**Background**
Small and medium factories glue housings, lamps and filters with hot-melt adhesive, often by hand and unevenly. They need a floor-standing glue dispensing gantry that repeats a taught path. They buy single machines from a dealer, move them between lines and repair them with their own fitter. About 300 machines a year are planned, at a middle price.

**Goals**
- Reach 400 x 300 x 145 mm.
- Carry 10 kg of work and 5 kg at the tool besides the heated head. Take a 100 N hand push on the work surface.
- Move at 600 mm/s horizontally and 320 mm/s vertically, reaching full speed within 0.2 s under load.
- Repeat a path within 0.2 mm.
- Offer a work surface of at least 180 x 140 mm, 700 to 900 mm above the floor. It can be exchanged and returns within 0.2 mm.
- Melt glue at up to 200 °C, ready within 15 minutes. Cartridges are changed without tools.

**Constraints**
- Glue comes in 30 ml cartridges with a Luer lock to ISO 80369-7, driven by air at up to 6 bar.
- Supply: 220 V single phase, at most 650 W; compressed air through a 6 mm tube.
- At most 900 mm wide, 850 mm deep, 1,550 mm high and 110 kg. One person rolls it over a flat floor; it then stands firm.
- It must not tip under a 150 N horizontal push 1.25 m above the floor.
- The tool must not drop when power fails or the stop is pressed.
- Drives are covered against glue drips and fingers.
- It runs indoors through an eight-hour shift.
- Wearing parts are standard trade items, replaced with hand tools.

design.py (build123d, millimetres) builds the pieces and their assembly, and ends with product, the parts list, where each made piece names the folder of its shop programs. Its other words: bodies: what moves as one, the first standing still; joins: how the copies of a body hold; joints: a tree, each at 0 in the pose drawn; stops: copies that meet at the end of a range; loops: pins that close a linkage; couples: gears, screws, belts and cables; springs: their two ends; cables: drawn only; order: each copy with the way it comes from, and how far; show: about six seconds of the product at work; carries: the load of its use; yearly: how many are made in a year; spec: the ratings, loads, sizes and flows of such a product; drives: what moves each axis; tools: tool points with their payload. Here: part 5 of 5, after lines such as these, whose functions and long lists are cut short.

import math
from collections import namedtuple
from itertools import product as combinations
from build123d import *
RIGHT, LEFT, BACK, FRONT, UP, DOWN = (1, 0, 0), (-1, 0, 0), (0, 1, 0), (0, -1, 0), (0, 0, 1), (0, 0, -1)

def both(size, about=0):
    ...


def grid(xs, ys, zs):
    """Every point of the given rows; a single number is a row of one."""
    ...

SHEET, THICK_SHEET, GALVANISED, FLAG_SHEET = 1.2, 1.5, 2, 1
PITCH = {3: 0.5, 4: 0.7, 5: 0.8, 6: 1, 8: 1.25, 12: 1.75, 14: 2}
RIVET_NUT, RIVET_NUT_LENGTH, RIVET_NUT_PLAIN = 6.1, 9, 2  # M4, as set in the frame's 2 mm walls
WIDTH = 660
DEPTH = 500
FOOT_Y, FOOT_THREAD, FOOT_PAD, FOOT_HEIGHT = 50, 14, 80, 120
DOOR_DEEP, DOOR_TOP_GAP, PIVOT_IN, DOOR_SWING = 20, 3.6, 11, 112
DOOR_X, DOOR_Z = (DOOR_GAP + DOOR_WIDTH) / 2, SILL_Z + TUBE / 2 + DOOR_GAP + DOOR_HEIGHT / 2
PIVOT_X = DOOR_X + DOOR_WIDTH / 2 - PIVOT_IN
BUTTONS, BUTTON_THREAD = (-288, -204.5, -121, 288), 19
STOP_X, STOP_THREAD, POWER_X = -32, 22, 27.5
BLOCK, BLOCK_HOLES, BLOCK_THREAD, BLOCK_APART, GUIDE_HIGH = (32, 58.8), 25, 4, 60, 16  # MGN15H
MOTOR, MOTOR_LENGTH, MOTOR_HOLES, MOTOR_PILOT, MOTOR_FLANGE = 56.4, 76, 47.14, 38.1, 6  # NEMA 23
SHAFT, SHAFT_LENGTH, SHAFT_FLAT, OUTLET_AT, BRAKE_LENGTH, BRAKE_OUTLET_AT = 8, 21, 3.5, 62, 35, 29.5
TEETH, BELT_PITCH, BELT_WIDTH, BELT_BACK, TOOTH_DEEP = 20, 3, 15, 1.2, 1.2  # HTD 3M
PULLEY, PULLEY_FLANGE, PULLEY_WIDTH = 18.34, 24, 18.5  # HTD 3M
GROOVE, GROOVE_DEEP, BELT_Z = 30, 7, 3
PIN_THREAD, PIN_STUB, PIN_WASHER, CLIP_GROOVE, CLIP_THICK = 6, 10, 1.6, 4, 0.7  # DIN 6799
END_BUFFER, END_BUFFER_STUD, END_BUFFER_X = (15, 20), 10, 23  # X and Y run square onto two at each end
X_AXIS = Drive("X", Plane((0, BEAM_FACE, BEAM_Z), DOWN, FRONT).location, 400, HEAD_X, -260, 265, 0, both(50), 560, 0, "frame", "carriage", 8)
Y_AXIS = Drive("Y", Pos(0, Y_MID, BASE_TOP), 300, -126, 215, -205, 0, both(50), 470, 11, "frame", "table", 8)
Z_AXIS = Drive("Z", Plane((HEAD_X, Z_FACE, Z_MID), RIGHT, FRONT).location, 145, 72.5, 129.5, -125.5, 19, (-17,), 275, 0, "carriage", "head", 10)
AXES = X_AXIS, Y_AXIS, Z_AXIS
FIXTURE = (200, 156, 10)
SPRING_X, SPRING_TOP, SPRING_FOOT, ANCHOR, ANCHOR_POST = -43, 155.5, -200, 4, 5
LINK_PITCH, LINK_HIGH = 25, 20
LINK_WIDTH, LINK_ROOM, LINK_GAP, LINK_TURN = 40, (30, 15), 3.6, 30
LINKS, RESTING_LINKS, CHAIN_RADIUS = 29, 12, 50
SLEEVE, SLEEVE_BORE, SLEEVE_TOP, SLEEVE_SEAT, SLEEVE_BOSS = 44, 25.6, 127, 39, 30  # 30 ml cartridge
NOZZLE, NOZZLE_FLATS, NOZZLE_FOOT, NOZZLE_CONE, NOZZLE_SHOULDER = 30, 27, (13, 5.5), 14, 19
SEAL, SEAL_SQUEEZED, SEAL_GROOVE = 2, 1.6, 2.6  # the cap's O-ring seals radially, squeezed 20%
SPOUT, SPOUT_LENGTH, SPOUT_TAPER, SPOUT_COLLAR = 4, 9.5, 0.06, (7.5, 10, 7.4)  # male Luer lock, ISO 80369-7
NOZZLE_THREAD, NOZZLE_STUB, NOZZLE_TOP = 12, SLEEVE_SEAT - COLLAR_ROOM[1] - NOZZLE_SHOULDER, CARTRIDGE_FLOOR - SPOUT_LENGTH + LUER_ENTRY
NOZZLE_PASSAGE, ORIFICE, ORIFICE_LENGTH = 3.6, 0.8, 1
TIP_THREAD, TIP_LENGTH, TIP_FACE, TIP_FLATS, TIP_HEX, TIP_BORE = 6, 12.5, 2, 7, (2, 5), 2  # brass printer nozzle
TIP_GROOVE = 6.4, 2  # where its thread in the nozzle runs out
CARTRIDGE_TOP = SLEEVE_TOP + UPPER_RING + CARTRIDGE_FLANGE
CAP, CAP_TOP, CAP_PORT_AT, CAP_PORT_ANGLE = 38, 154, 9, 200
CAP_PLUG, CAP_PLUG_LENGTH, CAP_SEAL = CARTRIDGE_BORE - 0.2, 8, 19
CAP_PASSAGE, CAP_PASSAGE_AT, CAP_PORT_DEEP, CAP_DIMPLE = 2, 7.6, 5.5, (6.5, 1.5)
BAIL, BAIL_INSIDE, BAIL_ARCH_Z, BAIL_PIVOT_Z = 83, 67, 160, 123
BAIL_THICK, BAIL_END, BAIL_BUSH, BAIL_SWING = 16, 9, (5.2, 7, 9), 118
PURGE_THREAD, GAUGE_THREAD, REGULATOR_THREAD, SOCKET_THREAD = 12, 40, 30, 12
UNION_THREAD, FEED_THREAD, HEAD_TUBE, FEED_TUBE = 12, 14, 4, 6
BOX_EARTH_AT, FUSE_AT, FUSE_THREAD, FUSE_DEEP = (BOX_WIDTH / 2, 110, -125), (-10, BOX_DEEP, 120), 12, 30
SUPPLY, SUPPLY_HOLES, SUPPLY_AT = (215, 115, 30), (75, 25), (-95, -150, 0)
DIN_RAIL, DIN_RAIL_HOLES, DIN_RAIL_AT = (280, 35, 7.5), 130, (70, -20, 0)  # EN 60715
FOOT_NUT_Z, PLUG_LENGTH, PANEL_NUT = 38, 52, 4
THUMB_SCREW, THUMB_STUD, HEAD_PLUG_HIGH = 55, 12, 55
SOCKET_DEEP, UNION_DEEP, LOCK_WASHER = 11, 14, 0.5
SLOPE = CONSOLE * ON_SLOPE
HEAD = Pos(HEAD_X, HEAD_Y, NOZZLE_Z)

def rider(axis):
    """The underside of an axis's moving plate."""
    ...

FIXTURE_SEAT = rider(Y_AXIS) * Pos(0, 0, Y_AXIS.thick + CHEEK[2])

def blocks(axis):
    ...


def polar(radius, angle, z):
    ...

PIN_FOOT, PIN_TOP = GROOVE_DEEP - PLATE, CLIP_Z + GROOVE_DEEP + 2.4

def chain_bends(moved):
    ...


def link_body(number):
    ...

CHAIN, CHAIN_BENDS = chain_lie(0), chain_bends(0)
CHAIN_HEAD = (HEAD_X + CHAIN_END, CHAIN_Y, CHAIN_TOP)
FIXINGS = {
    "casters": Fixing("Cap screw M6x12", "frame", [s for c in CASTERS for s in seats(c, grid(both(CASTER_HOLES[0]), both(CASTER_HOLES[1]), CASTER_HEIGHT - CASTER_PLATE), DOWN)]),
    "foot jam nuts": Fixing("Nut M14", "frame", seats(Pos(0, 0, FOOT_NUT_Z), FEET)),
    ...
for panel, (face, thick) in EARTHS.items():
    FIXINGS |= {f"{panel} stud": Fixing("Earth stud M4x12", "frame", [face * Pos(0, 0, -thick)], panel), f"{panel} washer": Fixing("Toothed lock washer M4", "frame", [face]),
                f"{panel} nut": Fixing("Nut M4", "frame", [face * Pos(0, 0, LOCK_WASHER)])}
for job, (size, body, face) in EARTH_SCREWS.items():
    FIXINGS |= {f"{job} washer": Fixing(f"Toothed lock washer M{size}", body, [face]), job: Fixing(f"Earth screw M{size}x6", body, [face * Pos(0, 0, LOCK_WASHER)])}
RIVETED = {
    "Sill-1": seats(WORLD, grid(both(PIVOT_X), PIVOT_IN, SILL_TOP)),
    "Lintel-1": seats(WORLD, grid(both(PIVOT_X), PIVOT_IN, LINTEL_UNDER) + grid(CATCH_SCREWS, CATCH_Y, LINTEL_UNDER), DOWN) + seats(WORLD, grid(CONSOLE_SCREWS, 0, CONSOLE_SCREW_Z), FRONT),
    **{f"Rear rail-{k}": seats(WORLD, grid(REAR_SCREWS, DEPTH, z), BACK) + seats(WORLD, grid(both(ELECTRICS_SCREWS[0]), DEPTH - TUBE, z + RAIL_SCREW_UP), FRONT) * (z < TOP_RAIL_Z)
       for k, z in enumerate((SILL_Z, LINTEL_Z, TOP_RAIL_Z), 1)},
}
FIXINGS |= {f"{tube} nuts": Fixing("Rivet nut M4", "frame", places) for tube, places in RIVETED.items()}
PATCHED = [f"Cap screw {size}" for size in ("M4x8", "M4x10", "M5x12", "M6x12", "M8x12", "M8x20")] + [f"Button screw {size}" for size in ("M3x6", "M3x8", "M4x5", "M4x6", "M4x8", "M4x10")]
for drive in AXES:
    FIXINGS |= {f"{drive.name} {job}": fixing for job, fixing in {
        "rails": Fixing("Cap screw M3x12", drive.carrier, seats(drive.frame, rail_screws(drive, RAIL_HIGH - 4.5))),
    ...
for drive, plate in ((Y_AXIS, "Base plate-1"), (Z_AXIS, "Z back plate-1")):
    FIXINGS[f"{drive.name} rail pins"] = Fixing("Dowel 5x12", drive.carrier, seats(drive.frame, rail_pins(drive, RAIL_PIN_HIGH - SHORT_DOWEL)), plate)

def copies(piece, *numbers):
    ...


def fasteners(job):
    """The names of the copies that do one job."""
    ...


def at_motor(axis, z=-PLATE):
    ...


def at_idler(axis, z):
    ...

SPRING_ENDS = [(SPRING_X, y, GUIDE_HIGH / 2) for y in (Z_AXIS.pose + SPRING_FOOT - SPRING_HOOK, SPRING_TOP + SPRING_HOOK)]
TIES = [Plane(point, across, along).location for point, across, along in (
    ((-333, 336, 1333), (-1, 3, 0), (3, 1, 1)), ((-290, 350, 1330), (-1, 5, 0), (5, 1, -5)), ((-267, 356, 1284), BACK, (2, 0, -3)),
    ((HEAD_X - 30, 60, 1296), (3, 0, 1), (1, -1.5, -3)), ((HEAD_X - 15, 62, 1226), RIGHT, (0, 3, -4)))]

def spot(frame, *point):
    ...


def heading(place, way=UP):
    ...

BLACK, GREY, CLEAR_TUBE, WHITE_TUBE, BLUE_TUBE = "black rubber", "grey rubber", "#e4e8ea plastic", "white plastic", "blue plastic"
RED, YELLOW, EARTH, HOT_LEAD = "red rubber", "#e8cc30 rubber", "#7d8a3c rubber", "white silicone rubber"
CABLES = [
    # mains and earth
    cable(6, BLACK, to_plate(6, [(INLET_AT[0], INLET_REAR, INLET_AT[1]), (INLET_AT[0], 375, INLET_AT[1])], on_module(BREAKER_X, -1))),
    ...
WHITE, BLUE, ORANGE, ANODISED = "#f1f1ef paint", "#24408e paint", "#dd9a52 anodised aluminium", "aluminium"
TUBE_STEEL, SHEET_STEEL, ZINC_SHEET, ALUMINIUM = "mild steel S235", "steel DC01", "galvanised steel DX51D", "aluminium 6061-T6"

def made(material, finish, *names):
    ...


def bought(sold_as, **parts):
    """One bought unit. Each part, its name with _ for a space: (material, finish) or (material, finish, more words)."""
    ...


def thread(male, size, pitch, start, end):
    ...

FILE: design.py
def tapped(size, points, depth):
    return [thread(False, size, PITCH[size], (x, y, z), (x, y, z + depth)) for x, y, z in points]


def stem(size, pitch, top, bottom, **more):
    return {"threads": [thread(True, size, pitch, (0, 0, top), (0, 0, bottom))], **more}


def standard(piece):
    kind, size = piece.rsplit(" ", 1)
    name, finish = {"Cap screw": ("ISO4762", "blackened steel"), "Button screw": ("ISO7380", "stainless steel"), "Countersunk screw": ("ISO10642", "stainless steel"),
                    "Set screw": ("ISO4026", "stainless steel"), "Nut": ("ISO4032", "zinc steel"), "Thin nut": ("ISO4035", "zinc steel"), "Clinch nut": ("CLINCH", "zinc steel"),
                    "Standoff": ("STANDOFF", "zinc steel"), "Stud": ("STUD", WHITE), "Earth stud": ("STUD", "zinc steel"), "Dowel": ("ISO2338", "steel"),
                    "Lock nut": ("ISO10511", "zinc steel"), "Washer": ("ISO7089", "zinc steel"), "Earth screw": ("ISO7380", "stainless steel")}[kind]
    return {"bought": f"{name} {size}" + " with nylon patch to DIN 267-28" * (piece in PATCHED), "finish": finish}


STEEL, CHROME, BLACK_ABS, GREY_ABS = ("steel", "steel"), ("stainless steel 304", "chrome"), ("ABS", "black plastic"), ("ABS", "#d6d6d2 plastic")
MOTOR_CASE = ("steel", "black paint", {"grams": 900, "threads": tapped(5, grid(both(MOTOR_HOLES / 2), both(MOTOR_HOLES / 2), 0), -MOTOR_FLANGE)})
PLUG = ("PA6 V0", "white plastic")
FINE = {BUTTON_THREAD: 1, STOP_THREAD: 1.5, REGULATOR_THREAD: 1.5, GAUGE_THREAD: 1}

PIECES = {
    **made(TUBE_STEEL, WHITE, "Post", "Front rail", "Sill", "Lintel", "Rear rail", "Top side rail", "Low side rail", "Foot plate", "Gusset"),
    **made(SHEET_STEEL, WHITE, "Floor", "Fan panel", "Pendant panel", "Rear panel", "Pendant holster", "Console", "Console cheek", "Switch tray", "Blank plate",
           "Left column cover", "Right column cover", "Beam cover", "Beam back", "Z hood", "Z left side", "Z right side", "Side box", "Box lid"),
    **made(SHEET_STEEL, BLUE, "Door", "Door strike"),
    **made(ZINC_SHEET, "zinc steel", "Electrics plate", "Chain bracket", "Home flag"),
    **made("stainless steel 304", "stainless steel", "Deck", "Y cover", "Y side wall"),
    **made(ALUMINIUM, ANODISED, "Base plate", "Y end block", "Saddle", "Saddle cheek", "Column", "X carriage", "Carriage bridge", "Z back plate", "Z slide",
           "Belt jaw", "Belt clamp", "Sleeve"),
    **made(ALUMINIUM, WHITE, "Beam end"),
    **made(ALUMINIUM, ORANGE, "Z plate", "Head plate", "Jacket", "Air cap", "Bail", "Lead block"),
    **made("aluminium 6063-T6", ANODISED, "Beam"),
    **made("phenolic laminate", "#e0772e plastic", "Fixture plate", "Head spacer"),
    **made("PTFE", "white plastic", "Lower ring", "Upper ring"),
    **made("brass C360", "brass", "Hinge bush", "Bail bush", "Idler spacer", "Nozzle"),
    **made("alloy steel 42CrMo4", "blackened steel", "Idler pin", "Jack post"),
    **made("spring steel", "blackened steel", "Z spring"),
    **made("FR4", "green plastic", "Motion board"),
    **bought("linear guide MGN15H", X_rail=STEEL, Y_rail=STEEL, Z_rail=STEEL,
             Guide_block=(*STEEL, {"grams": 92, "threads": tapped(3, grid(both(BLOCK_HOLES / 2), both(BLOCK_HOLES / 2), GUIDE_HIGH), -BLOCK_THREAD)})),
    **bought("stepper motor NEMA 23, 2 N m, 4 A, 24 V, with tapped flange and keyed plug", Motor=MOTOR_CASE, Rotor=STEEL, Motor_plug=PLUG),
    **bought("stepper motor NEMA 23, 2 N m, 4 A, 24 V, with power-off brake 2 N m, tapped flange and keyed plugs",
             Z_motor=MOTOR_CASE, Z_rotor=STEEL, Z_brake=("steel", "grey paint", {"grams": 400}), Z_motor_plug=PLUG, Brake_plug=PLUG),
    **bought("timing pulley HTD 3M, 20 teeth, 8 bore", Pulley=("aluminium", ANODISED, {"threads": [
        thread(False, 4, PITCH[4], *(polar(radius, angle, PULLEY_WIDTH / 2) for radius in (PULLEY / 2 - 1.3, SHAFT / 2))) for angle in (0, 90)]})),
    **bought("toothed idler wheel HTD 3M, 20 teeth, with two 13 mm seats", Idler_wheel=("aluminium", ANODISED)),
    **{f"{axis.name} belt": {"bought": f"timing belt HTD {2 * abs(axis.motor - axis.idler) + TEETH * BELT_PITCH}-3M-15, steel cord", "material": "TPU", "finish": BLACK} for axis in AXES},
    "Bearing inner ring": {"bought": "BEARING 695"},
    "Bearing outer ring": {"bought": "BEARING 695"},
    "E-clip": {"bought": "DIN6799 4"},
    **bought(f"silicone O-ring seal {CAP_SEAL} x {SEAL}, 230 C", Cap_seal=("silicone", RED)),
    **bought("rubber buffer 14 x 21 with steel sleeve", Buffer=("rubber", BLACK)),
    **bought("rubber buffer 15 x 20, 70 Shore A, on an M4 stud", End_buffer=("rubber", BLACK, stem(4, PITCH[4], 0, -END_BUFFER_STUD))),
    "Torque pin": {"bought": "ISO2338 6x16", "material": "stainless steel 304", "finish": "stainless steel"},
    **bought("slotted optical sensor 24 V, with keyed plug", Home_sensor=BLACK_ABS, Sensor_plug=PLUG),
    **bought("spring anchor M4", Spring_anchor=(*STEEL, stem(ANCHOR, PITCH[ANCHOR], 0, -8))),
    **bought("drag chain 15 x 30, R50, with snap-open lids and tie combs", Chain_foot=("PA6-GF30", "#33363f plastic"), Chain_link=("PA6-GF30", "#33363f plastic"), Chain_head=("PA6-GF30", "#33363f plastic")),
    **bought("swivel caster 66, 80 kg", Caster_fork=("steel", "black paint", {"grams": 260}), Caster_axle=("steel", "zinc steel"), Caster_hub=("PP", "#d8d4c8 plastic"), Caster_tyre=("PA6", "black plastic")),
    **bought("levelling foot M14 x 80", Levelling_foot=(*STEEL, stem(FOOT_THREAD, PITCH[FOOT_THREAD], FOOT_HEIGHT, FOOT_NUT_Z, grams=380)), Foot_pad=("PA6", "#ee6a24 plastic")),
    **bought("toothed lock washer DIN 6798 A 3.2", Toothed_lock_washer_M3=("steel", "zinc steel")),
    **bought("toothed lock washer DIN 6798 A 4.3", Toothed_lock_washer_M4=("steel", "zinc steel")),
    **bought("knurled flush rivet nut M4", Rivet_nut_M4=("steel", "zinc steel", {"threads": tapped(4, [(0, 0, -RIVET_NUT_PLAIN)], RIVET_NUT_PLAIN - RIVET_NUT_LENGTH)})),
    **bought("recessed door pull 45 x 112", Door_pull=("ABS", "#dcd9cc plastic")),
    **bought("magnetic door catch, 40 N", Door_catch=GREY_ABS),
    **bought("rubber grommet 20", Grommet=("rubber", BLACK)),
    **bought("rubber grommet 25", Hood_grommet=("rubber", BLACK)),
    **bought("nylon P-clip 9, for an M3 screw", Lead_clip=("PA6", "white plastic")),
    **bought("rubber cord grip grommet 20 for a 5 mm cord", Cord_grip=("rubber", BLACK)),
    **bought("rubber grommet 25 for an 8 mm wall", Beam_grommet=("rubber", BLACK)),
    **bought("oval rubber grommet 32 x 52", Oval_grommet=("rubber", BLACK)),
    **bought("teach pendant, 5 V, with 2 m coiled cord", Pendant=("ABS", "#e6e6e6 plastic", {"grams": 480}), Pendant_screen=BLACK_ABS, Pendant_plug=BLACK_ABS),
    **bought("fan 80 x 25 with finger guard, 24 V 2 W", Fan_frame=BLACK_ABS, Fan_impeller=BLACK_ABS),
    **bought("mains socket IEC C14, 250 V, with 6.3 A fuse and filter", Mains_inlet=("PA6-GF30 V0", "black plastic")),
    **bought("insulating boot for a C14 inlet", Inlet_boot=("rubber", BLACK)),
    **bought("air filter AF2000, 10 bar, with push-in fittings for 6 mm tube", Air_filter=("aluminium", "grey paint", {"grams": 190})),
    **bought("stepper driver DM556, 24 V, 5.6 A", Stepper_driver=("aluminium", "black paint", {"grams": 280})),
    **bought("power supply LRS-350-24, 220 V to 24 V 350 W, with terminal cover", Power_supply=("aluminium", ANODISED, {"grams": 760, "threads": tapped(4, grid(both(SUPPLY_HOLES[0]), both(SUPPLY_HOLES[1]), 0), 5)})),
    **bought("mounting rail EN 60715, 35 x 7.5", Mounting_rail=("steel", "zinc steel")),
    **bought("finger-safe fuse terminal blocks, row of four, with three 5 A fuses and one of 3 A, with rail clip", Fuse_terminals=("PA6 V0", "black plastic", {"grams": 80})),
    **bought("finger-safe terminal blocks 4 mm2, 32 A, row of ten, with rail clip", Terminal_row=("PA6 V0", "grey plastic", {"grams": 130})),
    **bought("earth terminal blocks 4 mm2, row of four, with rail clip", Earth_terminals=("PA6 V0", "#a8b83c plastic", {"grams": 80})),
    **bought("finger-safe contactor 25 A, coil 24 V, with rail clip", Contactor=("PA6 V0", "#50555c plastic", {"grams": 260})),
    **bought("finger-safe circuit breaker 2 poles C10, with rail clip", Breaker=("PA6 V0", "white plastic", {"grams": 200})),
    **bought("push button switch 19, 24 V", Button=(*CHROME, stem(BUTTON_THREAD, FINE[BUTTON_THREAD], 0, -12, grams=20)), Button_cap=CHROME),
    **bought("push button switch 12, 24 V", Purge_button=(*CHROME, stem(PURGE_THREAD, 1, 0, -12, grams=9)), Purge_button_cap=CHROME),
    **bought("emergency stop switch 22, two closed contacts", Emergency_stop=(*GREY_ABS, stem(STOP_THREAD, FINE[STOP_THREAD], 0, -10)), Stop_mushroom=("ABS", "#dc2c30 plastic")),
    **bought("rocker switch KCD4, 2 poles, 250 V 16 A", Rocker_switch=("PA6 V0", "black plastic"), Rocker=("PC V0", "#d0343a plastic")),
    **bought("temperature controller 48 x 48, 220 V, type K input, with alarm contact", Temperature_controller=("PC-ABS V0", "#262a33 plastic", {"grams": 150}), Controller_keys=GREY_ABS),
    **bought("panel pressure gauge 40, 10 bar, with push-in fitting for 4 mm tube", Gauge=(*CHROME, stem(GAUGE_THREAD, FINE[GAUGE_THREAD], 0, -10, grams=80)),
             Gauge_dial=("aluminium", "#dfe4ee paint"), Gauge_needle=("aluminium", "black paint"), Gauge_glass=("glass", "clear")),
    **bought("air pressure regulator AR2000, with push-in fittings for one 6 mm and two 4 mm tubes",
             Regulator=("aluminium", "grey paint", stem(REGULATOR_THREAD, FINE[REGULATOR_THREAD], 8, -SHEET, grams=190)), Regulator_knob=("ABS", "#b9b8b0 plastic")),
    **bought("round hybrid connector M12: 2 poles and earth, 250 V, and a screened pair of type K thermocouple contacts",
             Lead_socket=(*CHROME, stem(SOCKET_THREAD, 1, 0, -SOCKET_DEEP, grams=6)), Lead_plug=(*CHROME, {"grams": 12})),
    **bought("in-line hybrid connector on an M8 stud: 2 poles and earth, 250 V, and a screened pair of type K thermocouple contacts",
             Head_socket=("PA6 V0", "black plastic", stem(8, PITCH[8], 0, -6)), Head_plug=(*CHROME, {"grams": 12}), Head_plug_boot=BLACK_ABS),
    **bought("panel fuse holder 5 x 20, with 2 A fuse, 250 V", Fuse_holder=("PA6 V0", "black plastic", stem(FUSE_THREAD, 1, 0, -10))),
    **bought("bulkhead push-in union M12 for 4 mm tube", Air_union=("brass", "brass", stem(UNION_THREAD, 1, 0, -UNION_DEEP)), Union_collet=("acetal (POM)", "#5f8fe0 plastic")),
    **bought("bulkhead push-in union M14 for 6 mm tube", Feed_union=("brass", "brass", stem(FEED_THREAD, 1, 0, -UNION_DEEP)), Feed_collet=("acetal (POM)", "#5f8fe0 plastic")),
    **bought("push-in fitting M5 for 4 mm tube, 150 C", Cap_fitting=("brass", "black paint", stem(5, PITCH[5], 0, -4)), Fitting_collet=("PPSU", "#9dbcf5 plastic")),
    **bought("solenoid air valve, 3 ports, normally closed, 24 V 4.8 W, with push-in fittings for 4 mm tube", Air_valve=("aluminium", ANODISED)),
    **bought("thumb screw M6 x 55 with knurled phenolic knob", Thumb_screw=("steel", "blackened steel", stem(6, PITCH[6], 0, -THUMB_SCREW)), Thumb_knob=("phenolic laminate", "black plastic")),
    **bought("brass printer nozzle M6 x 1, 12.5 long, 0.8 bore", Nozzle_tip=("brass C360", "brass", stem(TIP_THREAD, PITCH[TIP_THREAD], TIP_LENGTH, TIP_HEX[1]))),
    **bought("hot-melt glue cartridge 30 ml with Luer lock, 240 C", Cartridge=("PPS-GF40", "black plastic"), Cartridge_piston=("PTFE", "white plastic")),
    **bought("cartridge heater 6 x 60, 220 V 150 W", Heater=("stainless steel 304", "stainless steel")),
    **bought("thermocouple type K, 6 x 40", Thermocouple=("stainless steel 304", "stainless steel")),
    **bought("marker sleeve, a tag on the lead", Lead_sleeve=("PVC", "#2f58c8 plastic")),
    **bought("cable tie 3.6 x 100", Cable_tie=("PA6", "white plastic")),
    **bought("thermal fuse cut-out 216 C, 250 V 10 A, in a closed insulating sleeve 6.5 x 30 for 2.5 kV, both leads at one end",
             **{"Thermal cut-out": ("brass", "steel"), "Cut-out sleeve": ("silicone", "white rubber")}),
    "Solid-state relay": {"bought": "solid-state relay 250 V 10 A", "material": "PA6 V0", "finish": "black plastic"},
    **{f"Panel nut M{size}": {"bought": f"panel nut M{size} x {pitch}", "material": "PA6-GF30", "finish": "#dcdcd4 plastic",
                              "threads": [thread(False, size, pitch, (0, 0, 0), (0, 0, PANEL_NUT))]} for size, pitch in FINE.items()},
}
PIECES |= {fixing.piece: standard(fixing.piece) for fixing in FIXINGS.values() if fixing.piece not in PIECES}
PIECES["Nozzle"]["threads"] = [thread(True, NOZZLE_THREAD, PITCH[NOZZLE_THREAD], (0, 0, NOZZLE_SHOULDER + NOZZLE_STUB), (0, 0, NOZZLE_SHOULDER + 2 * PITCH[NOZZLE_THREAD]))]
PIECES["Nozzle"]["threads"] += tapped(TIP_THREAD, [(0, 0, NOZZLE_FOOT[1])], TIP_LENGTH - TIP_GROOVE[1] - NOZZLE_FOOT[1])

PIECES["Idler pin"] |= stem(PIN_THREAD, PITCH[PIN_THREAD], PIN_FOOT - PIN_WASHER, PIN_FOOT - PIN_STUB)
PIECES["Sleeve"]["threads"] = tapped(NOZZLE_THREAD, [(0, 0, NOZZLE_SHOULDER)], NOZZLE_STUB)

# ---------------------------------------------------------------- bodies, joins and joints

Kit = namedtuple("Kit", "plate rider rails blocks motor rotor pulley belt pin wheel inner outer spacer clip jaw clamp post sensor flag")


def kit(axis):
    """The names of one axis's copies."""
    k = AXES.index(axis) + 1
    first, pair = 4 * k - 3, (2 * k - 1, 2 * k)
    motor, rotor = (ones("Z motor", "Z motor plug", "Z brake", "Brake plug"), "Z rotor-1") if axis is Z_AXIS else ([f"Motor-{k}", f"Motor plug-{k}"], f"Rotor-{k}")
    return Kit(("Beam-1", "Base plate-1", "Z back plate-1")[k - 1], ("X carriage-1", "Saddle-1", "Z slide-1")[k - 1],
               copies(f"{axis.name} rail", *range(1, len(axis.rails) + 1)), copies("Guide block", *range(first, first + len(blocks(axis)))),
               motor, rotor, f"Pulley-{k}", f"{axis.name} belt-1", f"Idler pin-{k}", f"Idler wheel-{k}", copies("Bearing inner ring", *pair), copies("Bearing outer ring", *pair),
               f"Idler spacer-{k}", f"E-clip-{k}", f"Belt jaw-{k}", f"Belt clamp-{k}", f"Jack post-{k}", [f"Home sensor-{k}", f"Sensor plug-{k}"], f"Home flag-{k}")


def ones(*pieces):
    return [f"{piece}-1" for piece in pieces]


# Caster wheels and swivels, the fan's impeller, buttons, rockers, the regulator's knob, the gauge's needle and the cartridge's piston
# move inside their bought units, and have no joints here
BODIES = {
    "frame": [],
    "table": ones("Fixture plate") + copies("Saddle cheek", 1, 2),
    "carriage": ones("Z back plate", "Z spring", "Z hood", "Z left side", "Z right side", "Hood grommet", "Lead clip", "Chain bracket", "Chain head")
                + copies("Carriage bridge", 1, 2) + copies("Buffer", 1, 2),
    "head": copies("Head spacer", 1, 2, 3, 4) + copies("Cable tie", 4, 5) + ones(
        "Z plate", "Head plate", "Jacket", "Lower ring", "Sleeve", "Upper ring", "Heater", "Thermocouple", "Thermal cut-out", "Cut-out sleeve", "Nozzle", "Nozzle tip",
        "Lead block", "Head socket", "Head plug", "Head plug boot", "Lead sleeve") + copies("Bail bush", 1, 2),
    "bail": ones("Bail"),
    "thumb screw": ones("Thumb screw", "Thumb knob"),
    "cartridge": ones("Cartridge", "Cartridge piston"),
    "cap": ones("Air cap", "Cap seal", "Cap fitting", "Fitting collet"),
    "left door": ["Door-1", "Door pull-1", "Door strike-1"],
    "right door": ["Door-2", "Door pull-2", "Door strike-2"],
    **{link_body(k): [f"Chain link-{k}"] for k in CHAIN_BENDS},
}
JOINTS, COUPLES, DRIVES, JOINS = [], [], [], []
PULL_NEWTONS = 2000 * math.pi / (TEETH * BELT_PITCH)  # at the belt, for 1 N m at the pulley
for drive in AXES:
    part, rotor_body, idler_body = kit(drive), f"{drive.name} rotor", f"{drive.name} idler"
    BODIES[drive.carrier] += [*part.rails, *part.motor, part.belt, part.pin, *part.inner, part.spacer, part.clip, part.post, *part.sensor]
    BODIES[drive.body] += [part.rider, *part.blocks, part.jaw, part.clamp, part.flag]
    BODIES |= {rotor_body: [part.rotor, part.pulley], idler_body: [part.wheel, *part.outer]}
    JOINS += [*([ring, part.wheel, "press"] for ring in part.outer), [part.clip, part.pin, "snap"], [part.post, part.plate, "press"]]
    JOINTS += [
        {"name": drive.name, "type": "slide", "on": drive.carrier, "moves": drive.body, "at": spot(rider(drive), 0, 0, 0), "axis": heading(drive.frame, BACK), "range": both(drive.travel / 2, -drive.pose)},
        {"name": rotor_body, "type": "hinge", "on": drive.carrier, "moves": rotor_body, "at": spot(at_motor(drive), 0, 0, 0), "axis": heading(drive.frame)},
        {"name": idler_body, "type": "hinge", "on": drive.carrier, "moves": idler_body, "at": spot(at_idler(drive, BELT_Z), 0, 0, 0), "axis": heading(drive.frame)},
    ]
    COUPLES += [{"follows": rotor_body, "drive": drive.name, "ratio": -360 / (TEETH * BELT_PITCH), "between": [part.pulley, part.jaw], "belt": part.belt},
                {"follows": idler_body, "drive": rotor_body, "between": [part.wheel, part.pulley], "belt": part.belt}]
    DRIVES.append({"joint": drive.name, "by": [part.motor[0], part.rotor], "rated": round(PULL_NEWTONS), "peak": round(2 * PULL_NEWTONS),
                   "speed": 320 if drive is Z_AXIS else 600, "brake": drive is Z_AXIS})
for job, fixing in FIXINGS.items():
    BODIES[fixing.body] += fasteners(job)
    JOINS += [[name, fixing.pressed_into, "press"] for name in fasteners(job) if fixing.pressed_into]
JOINTS += [{"name": body, "type": "hinge", "on": "frame", "moves": body, "at": [way * PIVOT_X, PIVOT_IN, DOOR_Z], "axis": [0, 0, way], "range": [0, DOOR_SWING]}
           for body, way in (("left door", -1), ("right door", 1))]
# To change the cartridge: back the thumb screw off, swing the bail forward, pull the cap, and lift the cartridge out.
SCREW_OUT = BAIL_ARCH_Z + BAIL / 2 - CAP_TOP + CAP_DIMPLE[1]
SLACKENED = {"thumb screw": 9 * 360}
JOINTS += [
    {"name": "bail", "type": "hinge", "on": "head", "moves": "bail", "at": spot(HEAD, 0, 0, BAIL_PIVOT_Z), "axis": RIGHT, "range": [0, BAIL_SWING], "after": SLACKENED,
     "holds_by": ["Thumb screw-1", "Air cap-1"]},
    {"name": "thumb screw", "type": "screw", "on": "bail", "moves": "thumb screw", "at": spot(HEAD, 0, 0, CAP_TOP), "axis": UP, "pitch": PITCH[6],
     "range": [0, 360 * SCREW_OUT / PITCH[6]], "comes_out": True},
    *({"name": body, "type": "slide", "on": carrier, "moves": body, "at": spot(HEAD, 0, 0, CARTRIDGE_TOP), "axis": UP, "range": [0, lift], "after": {**SLACKENED, "bail": 90},
       "comes_out": True, "holds_by": holder}
      for body, carrier, lift, holder in (("cartridge", "head", CARTRIDGE_TOP - SLEEVE_SEAT + SPOUT_LENGTH, "hand"), ("cap", "cartridge", CAP_PLUG_LENGTH + 2, ["Cap seal-1", "Cartridge-1"]))),
]
JOINTS += [{"name": link_body(k), "type": "hinge", "on": link_body(k - 1), "moves": link_body(k), "at": CHAIN[k - 1][0], "axis": FRONT, "range": [-bend, LINK_TURN - bend], "limp": True}
           for k, bend in CHAIN_BENDS.items()]

# The frame is MIG welded; its panels, the console, the hood and the doors' strikes are TIG stitched.
WELDS = {
    "Post-1": ["Sill-1", "Lintel-1", "Front rail-1", "Low side rail-1", "Top side rail-1", "Foot plate-1"],
    "Post-2": ["Rear rail-1", "Rear rail-2", "Rear rail-3", "Low side rail-1", "Top side rail-1", "Foot plate-2"],
    "Post-3": ["Sill-1", "Lintel-1", "Front rail-1", "Low side rail-2", "Top side rail-2", "Foot plate-3"],
    "Post-4": ["Rear rail-1", "Rear rail-2", "Rear rail-3", "Low side rail-2", "Top side rail-2", "Foot plate-4"],
    "Sill-1": ["Foot plate-1", "Foot plate-3", "Floor-1"],
    "Rear rail-1": ["Foot plate-2", "Foot plate-4", "Floor-1"],
    "Front rail-1": ["Gusset-1", "Gusset-3"],
    "Rear rail-3": ["Gusset-2", "Gusset-4"],
    "Top side rail-1": ["Gusset-1", "Gusset-2", "Fan panel-1"],
    "Top side rail-2": ["Gusset-3", "Gusset-4", "Pendant panel-1"],
    "Low side rail-1": ["Fan panel-1", "Floor-1"],
    "Low side rail-2": ["Pendant panel-1", "Floor-1"],
    "Console-1": ["Console cheek-1", "Console cheek-2", "Switch tray-1"],
    "Z hood-1": ["Z left side-1", "Z right side-1"],
    "Door-1": ["Door strike-1"],
    "Door-2": ["Door strike-2"],
}
MODULES = ones("Earth terminals", "Fuse terminals", "Terminal row", "Contactor", "Breaker")
SNAPS = {"Door pull-1": "Door-1", "Door pull-2": "Door-2", "Mains inlet-1": "Rear panel-1", "Rocker switch-1": "Switch tray-1", "Rocker switch-2": "Side box-1",
         "Temperature controller-1": "Side box-1", "Grommet-1": "Fan panel-1", "Cord grip-1": "Pendant panel-1", "Grommet-2": "Rear panel-1", "Grommet-3": "Side box-1",
         "Hood grommet-1": "Z left side-1", "Oval grommet-1": "Left column cover-1", "Beam grommet-1": "Beam-1"}
JOINS += [[piece, other, "weld"] for piece, others in WELDS.items() for other in others]
JOINS += [[piece, panel, "snap"] for piece, panel in SNAPS.items()]
JOINS += [[module, "Mounting rail-1", "clamp"] for module in MODULES]
JOINS += [[nut, tube, "crimp"] for tube in RIVETED for nut in fasteners(f"{tube} nuts")]
JOINS += [[dowel, f"{piece}-{k}", "press"] for job, piece in (("column dowels", "Column"), ("bridge dowels", "Carriage bridge")) for k, dowel in enumerate(fasteners(job), 1)]
JOINS += [[spacer, "Head plate-1", "press"] for spacer in copies("Head spacer", 1, 2, 3, 4)] + [["Inlet boot-1", "Mains inlet-1", "press"], ["Cut-out sleeve-1", "Sleeve-1", "press"]]
JOINS += [["Gauge dial-1", "Gauge-1", "glue"], ["Gauge needle-1", "Gauge-1", "press"], ["Gauge glass-1", "Gauge-1", "crimp"], ["Pendant-1", "Pendant holster-1", "rests"],
          ["Thumb knob-1", "Thumb screw-1", "press"]]

# ---------------------------------------------------------------- order of assembly


def put(names, way=None, travel=30):
    return [{"put": [names] if isinstance(names, str) else list(names), **({"from": list(way), "travel": travel} if way else {})}]


def led(names, *moves):
    """A way in with several straight moves, from the place outward."""
    return [{"put": list(names), "path": [list(move) for move in moves]}]


def aside(name, steps, way, travel):
    """A group that is built on the bench, and then put in."""
    return [{"group": name, "steps": steps}, *put(f"@{name}", way, travel)]


def fix(*jobs, travel=45):
    """Each job's fasteners go in along their own axes."""
    steps = []
    for job in jobs:
        ways = [heading(seat) for seat in FIXINGS[job].seats]
        for way in [w for k, w in enumerate(ways) if w not in ways[:k]]:
            steps += put([name for name, own in zip(fasteners(job), ways) if own == way], way, travel)
    return steps


def press_in(job):
    """Studs and standoffs go in from the sheet's far face."""
    return put(fasteners(job), heading(FIXINGS[job].seats[0], DOWN), 15)


def earth(panel):
    return fix(f"{panel} washer", f"{panel} nut")


def build_drive(axis):
    """The tension screw pushes the motor along its slots until each strand of the belt carries 105 N; then the motor's screws are tightened."""
    part, name = kit(axis), axis.name
    out, behind, across = heading(axis.frame), heading(axis.frame, DOWN), heading(axis.frame, LEFT)
    pins = [] if axis is X_AXIS else fix(f"{name} rail pins")
    return [
        *put(part.post, behind), *put(part.pin, out), *fix(f"{name} pin washer", f"{name} pin nut"), *pins, *put(part.rails, out), *fix(f"{name} rails"),
        *aside(f"{name} idler", put(part.wheel) + put([part.inner[0], part.outer[0]], behind) + put(part.spacer, out) + put([part.inner[1], part.outer[1]], out), out, 30),
        *put(part.clip, across, 10),
        *aside(f"{name} motor", put([*part.motor, part.rotor]) + put(part.pulley, out) + fix(f"{name} pulley"), behind, 40),
        {"put": [part.belt], "in_place": "wound"}, *fix(f"{name} motor", f"{name} tension"),
        *put(part.sensor, out), *fix(f"{name} sensor"),
        *put(part.jaw, out), *put(part.clamp, out), *fix(f"{name} clamp", travel=13),
        *put(part.blocks, heading(axis.frame, FRONT), axis.rail_length / 2 + axis.pose + 70),
    ]


def build_rider(axis, on_rider=()):
    part, name = kit(axis), axis.name
    steps = [*put(part.rider), *put(part.flag, heading(axis.frame, DOWN)), *fix(f"{name} flag"), *on_rider]
    return aside(f"{name} rider", steps, heading(axis.frame), 30) + fix(f"{name} blocks", f"{name} jaw")


def build_foot(k):
    nuts = [fasteners(job)[k - 1] for job in ("foot jam nuts", "foot lock nuts")]
    return aside(f"foot {k}", put([f"Levelling foot-{k}", f"Foot pad-{k}"]) + put(nuts[0], UP, 90) + put(nuts[1], UP, 60), DOWN, 40)


def build_door(k):
    return aside(f"door {k}", put(f"Door-{k}") + put(f"Door strike-{k}", BACK) + put(f"Door pull-{k}", FRONT) + put(f"Hinge bush-{k}", DOWN) + put(f"Hinge bush-{k + 2}", UP), FRONT, 40)


OFF_SLOPE, UNDER_SLOPE = heading(SLOPE), heading(SLOPE, DOWN)
ORDER = [
    # frame
    *put("Post-1"), *put(["Low side rail-1", "Top side rail-1"], BACK), *put("Post-2", BACK), *put("Fan panel-1", LEFT),
    *put(["Sill-1", "Lintel-1", "Front rail-1", *copies("Rear rail", 1, 2, 3)], RIGHT), *aside("floor", put("Floor-1") + press_in("Floor-1 stud"), UP, 40),
    *put(copies("Post", 3, 4), RIGHT), *put(["Low side rail-2", "Top side rail-2"], RIGHT, 45), *aside("right panel", put("Pendant panel-1") + fix("holster nuts"), RIGHT, 30),
    *put(copies("Gusset", 1, 2, 3, 4), UP), *put(copies("Foot plate", 1, 2, 3, 4), DOWN), *fix(*(f"{tube} nuts" for tube in RIVETED)), *earth("Floor-1"),
    *(step for k in (1, 2, 3, 4) for step in put([f"Caster {part}-{k}" for part in ("fork", "axle", "hub", "tyre")], DOWN)), *fix("casters", travel=13),
    *(step for k in (1, 2, 3, 4) for step in build_foot(k)),
    *put("Grommet-1", LEFT), *put("Cord grip-1", RIGHT), *led(ones("Fan frame", "Fan impeller"), (60, 0, 0), (0, 0, 320)), *fix("fan", "fan nuts"),
    *put("Pendant holster-1", RIGHT), *fix("holster"), *put(copies("Door catch", 1, 2), DOWN), *fix("catches"),
    {"group": "electrics", "steps": [
        *put("Electrics plate-1"), *press_in("board standoffs"), *fix("plate nuts"), *press_in("Electrics plate-1 stud"), *earth("Electrics plate-1"),
        *put([*ones("Motion board", "Power supply", "Mounting rail"), *copies("Stepper driver", 1, 2, 3)], FRONT), *fix("board", "supply", "mounting rail", "drivers"),
        *put(MODULES, RIGHT, DIN_RAIL[0])]},
    *led(["@electrics"], (0, -20, 0), (0, 0, 640)), *led(fasteners("electrics plate"), (0, -120, 0), (0, 0, 640)),
    # base, table and console
    *aside("base", [
        *put("Base plate-1"), *fix("base earth washer", "base earth"), *build_drive(Y_AXIS), *put("Y side wall-1", LEFT), *put("Y side wall-2", RIGHT), *fix("Y side walls"),
        *put(copies("Y end block", 1, 2), UP), *fix("Y end blocks"), *fix("Y end buffers", travel=END_BUFFER_STUD + 2)], UP, 90),
    *fix("base"),
    *aside("console", [
        *put("Console-1"), *press_in("blank studs"), *press_in("Console-1 stud"), *put("Switch tray-1", UNDER_SLOPE, 20), *put("Console cheek-1", LEFT), *put("Console cheek-2", RIGHT),
        *earth("Console-1"), *put("Blank plate-1", UNDER_SLOPE, 10), *fix("blank nuts", travel=10),
        *(step for k in (1, 2, 3, 4) for step in put([f"Button-{k}", f"Button cap-{k}"], OFF_SLOPE, 35)), *fix("button nuts", travel=32),
        *put(ones("Emergency stop", "Stop mushroom"), OFF_SLOPE, 80), *fix("stop nut", travel=42), *put(ones("Rocker switch", "Rocker"), OFF_SLOPE, 70)], FRONT, 130),
    *fix("console"), *put("Deck-1", UP, 40), *fix("deck"),
    *build_rider(Y_AXIS, fix("fixture dowels") + put(copies("Saddle cheek", 1, 2), UP, 40) + fix("cheeks")), *put("Y cover-1", UP, 40), *fix("Y cover"), *put("Fixture plate-1", UP), *fix("fixture"),
    # The bridge is built on the bench, lowered onto its dowels, and screwed from inside the cabinet.
    *aside("bridge", [
        *put("Beam-1"), *fix("beam dowels"), *put("Beam grommet-1", UP), *build_drive(X_AXIS), *build_rider(X_AXIS, fix("bridge dowels") + put(copies("Carriage bridge", 1, 2), FRONT, 40)),
        *put("Column-1", LEFT), *put("Column-2", RIGHT), *fix("beam", "column dowels")], UP, 40),
    *(step for k, way in ((0, 1), (2, -1)) for step in led(fasteners("columns")[k:k + 2], (0, 0, -70), (60 * way, 0, 0), (0, 200, 0))),
    *aside("left cover", put("Left column cover-1") + fix("box nuts", travel=10) + put("Oval grommet-1", LEFT), LEFT, 40), *put("Right column cover-1", RIGHT, 40),
    *fix("column covers"), *put(copies("Beam end", 1, 2), FRONT), *fix("beam ends"), *fix("X end buffers", travel=END_BUFFER_STUD + 2),
    # Z unit
    *aside("Z unit", [
        *put("Z back plate-1"), *put(copies("Buffer", 1, 2), FRONT), *fix("Z buffers"), *build_drive(Z_AXIS),
        *build_rider(Z_AXIS, fix("Z plate dowels") + put("Z spring-1", BACK) + fix("lower anchor")), *fix("upper anchor"),
        *put("Z plate-1", FRONT), *fix("Z plate"), *aside("bracket", put("Chain bracket-1") + fix("bracket nuts"), UP, 30), *fix("chain bracket")], FRONT, 140),
    *fix("Z unit"), *put(ones("Chain foot", "Chain head"), UP), *fix("chain foot", "chain head"),
    *({"put": [f"Chain link-{k}"], "in_place": "opened"} for k in range(1, LINKS + 1)),
    *aside("hood", put("Z left side-1") + fix("clip nut") + put("Z hood-1", RIGHT) + put("Z right side-1", RIGHT) + put("Hood grommet-1", LEFT), UP, 350),
    *fix("hood"), *put("Lead clip-1", LEFT), *fix("lead clip"),
    *put("Beam cover-1", RIGHT, WIDTH + 10), *fix("beam cover"), *put("Beam back-1", BACK), *fix("beam back"),
    # head
    *aside("head", [
        *put("Jacket-1"), *put("Lower ring-1", UP, 120), *put("Sleeve-1", UP, 120), *put(ones("Heater", "Thermocouple"), UP, 70), *put(ones("Thermal cut-out", "Cut-out sleeve"), UP, 45),
        *fix("torque pin", "sleeve", "sleeve earth washer", "sleeve earth"), *put("Nozzle-1", DOWN), *put("Nozzle tip-1", DOWN), *put("Upper ring-1", UP), *put(ones("Cartridge", "Cartridge piston"), UP, 120),
        *aside("cap", put("Air cap-1") + put("Cap seal-1", DOWN) + put(ones("Cap fitting", "Fitting collet"), UP), UP, 20),
        *put("Bail-1", UP, 60), *put("Bail bush-1", LEFT), *put("Bail bush-2", RIGHT), *fix("bail"), *put(ones("Thumb screw", "Thumb knob"), UP, 60),
        *aside("head plate", put("Head plate-1") + put(copies("Head spacer", 1, 2, 3, 4), BACK) + fix("head earth washer", "head earth"), BACK, 30), *put("Lead block-1", LEFT), *fix("barrel"),
        *put(ones("Head socket", "Head plug", "Head plug boot"), UP), *put("Lead sleeve-1", UP)], FRONT, 40),
    *fix("head"), *({"put": [tie], "in_place": "tied"} for tie in copies("Cable tie", *range(1, len(TIES) + 1))),
    # side box, rear panel, doors and pendant
    *aside("side box", [
        *put("Side box-1"), *led(fasteners("lid nuts")[::2], (10, 0, 0), (0, 0, 30), (-40, 0, 0)), *led(fasteners("lid nuts")[1::2], (10, 0, 0), (0, 0, -30), (-40, 0, 0)),
        *press_in("box standoffs"), *press_in("Side box-1 stud"), *earth("Side box-1"), *put("Grommet-3", DOWN),
        *put(ones("Solid-state relay", "Air valve"), LEFT, 110), *fix("relay and valve"),
        *put(ones("Lead socket", "Lead plug"), UP), *put(ones("Air union", "Union collet"), UP), *put(ones("Feed union", "Feed collet"), DOWN),
        *put(ones("Purge button", "Purge button cap"), FRONT, 40), *put("Fuse holder-1", BACK, 40), *fix("port nuts", "feed nut", travel=32),
        *put(ones("Gauge", "Gauge dial", "Gauge needle", "Gauge glass"), FRONT, 45), *fix("gauge nut"),
        *led(ones("Regulator", "Regulator knob"), (0, 30, 0), (-80, 0, 0)), *fix("regulator nut"),
        *put(["Rocker switch-2", "Rocker-2"], FRONT, 35), *put(ones("Temperature controller", "Controller keys"), FRONT, 90)], LEFT, 40),
    *fix("side box"), *put("Box lid-1", LEFT), *fix("lid"),
    *build_door(1), *build_door(2), *led(fasteners("lower pivots"), (0, 0, 30), (0, DEPTH + 20, 0)), *led(fasteners("upper pivots"), (0, 0, -30), (0, DEPTH + 20, 0)),
    *aside("rear panel", [*put("Rear panel-1"), *fix("filter nuts"), *press_in("Rear panel-1 stud"), *earth("Rear panel-1"), *put(["Mains inlet-1", "Grommet-2", "Air filter-1"], BACK, 45), *fix("filter"),
                          *put("Inlet boot-1", FRONT)], BACK, 70),
    *fix("rear panel"), *put(ones("Pendant", "Pendant screen", "Pendant plug"), UP, 175),
]



def dispensing(path):
    """Straight moves through (X, Y, Z, seconds), in steps of half a link, so that the drag chain rolls along."""
    steps, start = [], (0, 0, 0)
    for *end, seconds in path:
        count = max(1, math.ceil(abs(end[0] - start[0]) / (LINK_PITCH / 2)))
        for k in range(1, count + 1):
            x, y, z = (a + (b - a) * k / count for a, b in zip(start, end))
            links = {link_body(n): bend - CHAIN_BENDS[n] for n, bend in chain_bends(x).items() if n < LINKS}
            steps.append({"move": {"X": x, "Y": y, "Z": z, **links}, "seconds": seconds / count, "steady": True})
        start = end
    return steps


X_ENDS, Y_ENDS = (both(axis.travel / 2, -axis.pose) for axis in (X_AXIS, Y_AXIS))
BEAD = -Z_AXIS.travel  # the nozzle's tip is then 1 mm over the fixture plate

product = {
    "name": "Floor-standing hot-melt dispensing gantry",
    "yearly": 300,
    "pieces": PIECES,
    "bodies": BODIES,
    "joins": JOINS,
    "joints": JOINTS,
    "couples": COUPLES,
    "drives": DRIVES,
    "stops": [{"joint": "thumb screw", "at": 0, "between": ["Thumb screw-1", "Air cap-1"]}],
    "loops": [{"between": [link_body(LINKS), "carriage"], "at": CHAIN_HEAD, "axis": FRONT}],
    "springs": [{"copy": "Z spring-1", "from": ["head", spot(Z_AXIS.frame, *SPRING_ENDS[0])], "to": ["carriage", spot(Z_AXIS.frame, *SPRING_ENDS[1])]}],
    "tools": [{"on": "Nozzle tip-1", "at": spot(HEAD, 0, 0, 0), "payload_kg": 5}, {"on": "Fixture plate-1", "at": spot(FIXTURE_SEAT, 0, 0, FIXTURE[2]), "payload_kg": 10}],
    "carries": [{"on": ["Fixture plate-1"], "newtons": 100}],
    "cables": CABLES,
    "order": ORDER,
    "show": dispensing([(0, 76, 0, 0.5), (0, 76, BEAD, 0.6), (146, 76, BEAD, 0.9), (146, 176, BEAD, 0.6), (0, 176, BEAD, 0.9), (0, 76, BEAD, 0.6), (0, 76, 0, 0.5),
                        (X_ENDS[1], Y_ENDS[1], 0, 0.8), (X_ENDS[0], Y_ENDS[0], 0, 1), (0, 0, 0, 0.4)]),
    "spec": {"grams": 93000,
             "volts": 220, "watts": 650, "hot": {"Heater-1": 200}, "loads": [{"in": "Cartridge-1", "bar": 6}],
             "flows": [{"of": "glue", "bar": 6, "in": spot(HEAD, 0, 0, SLEEVE_SEAT + 15), "out": spot(HEAD, 0, 0, NOZZLE_SHOULDER + 1), "bore": ORIFICE}]},  # from the cartridge into the nozzle's passage
}
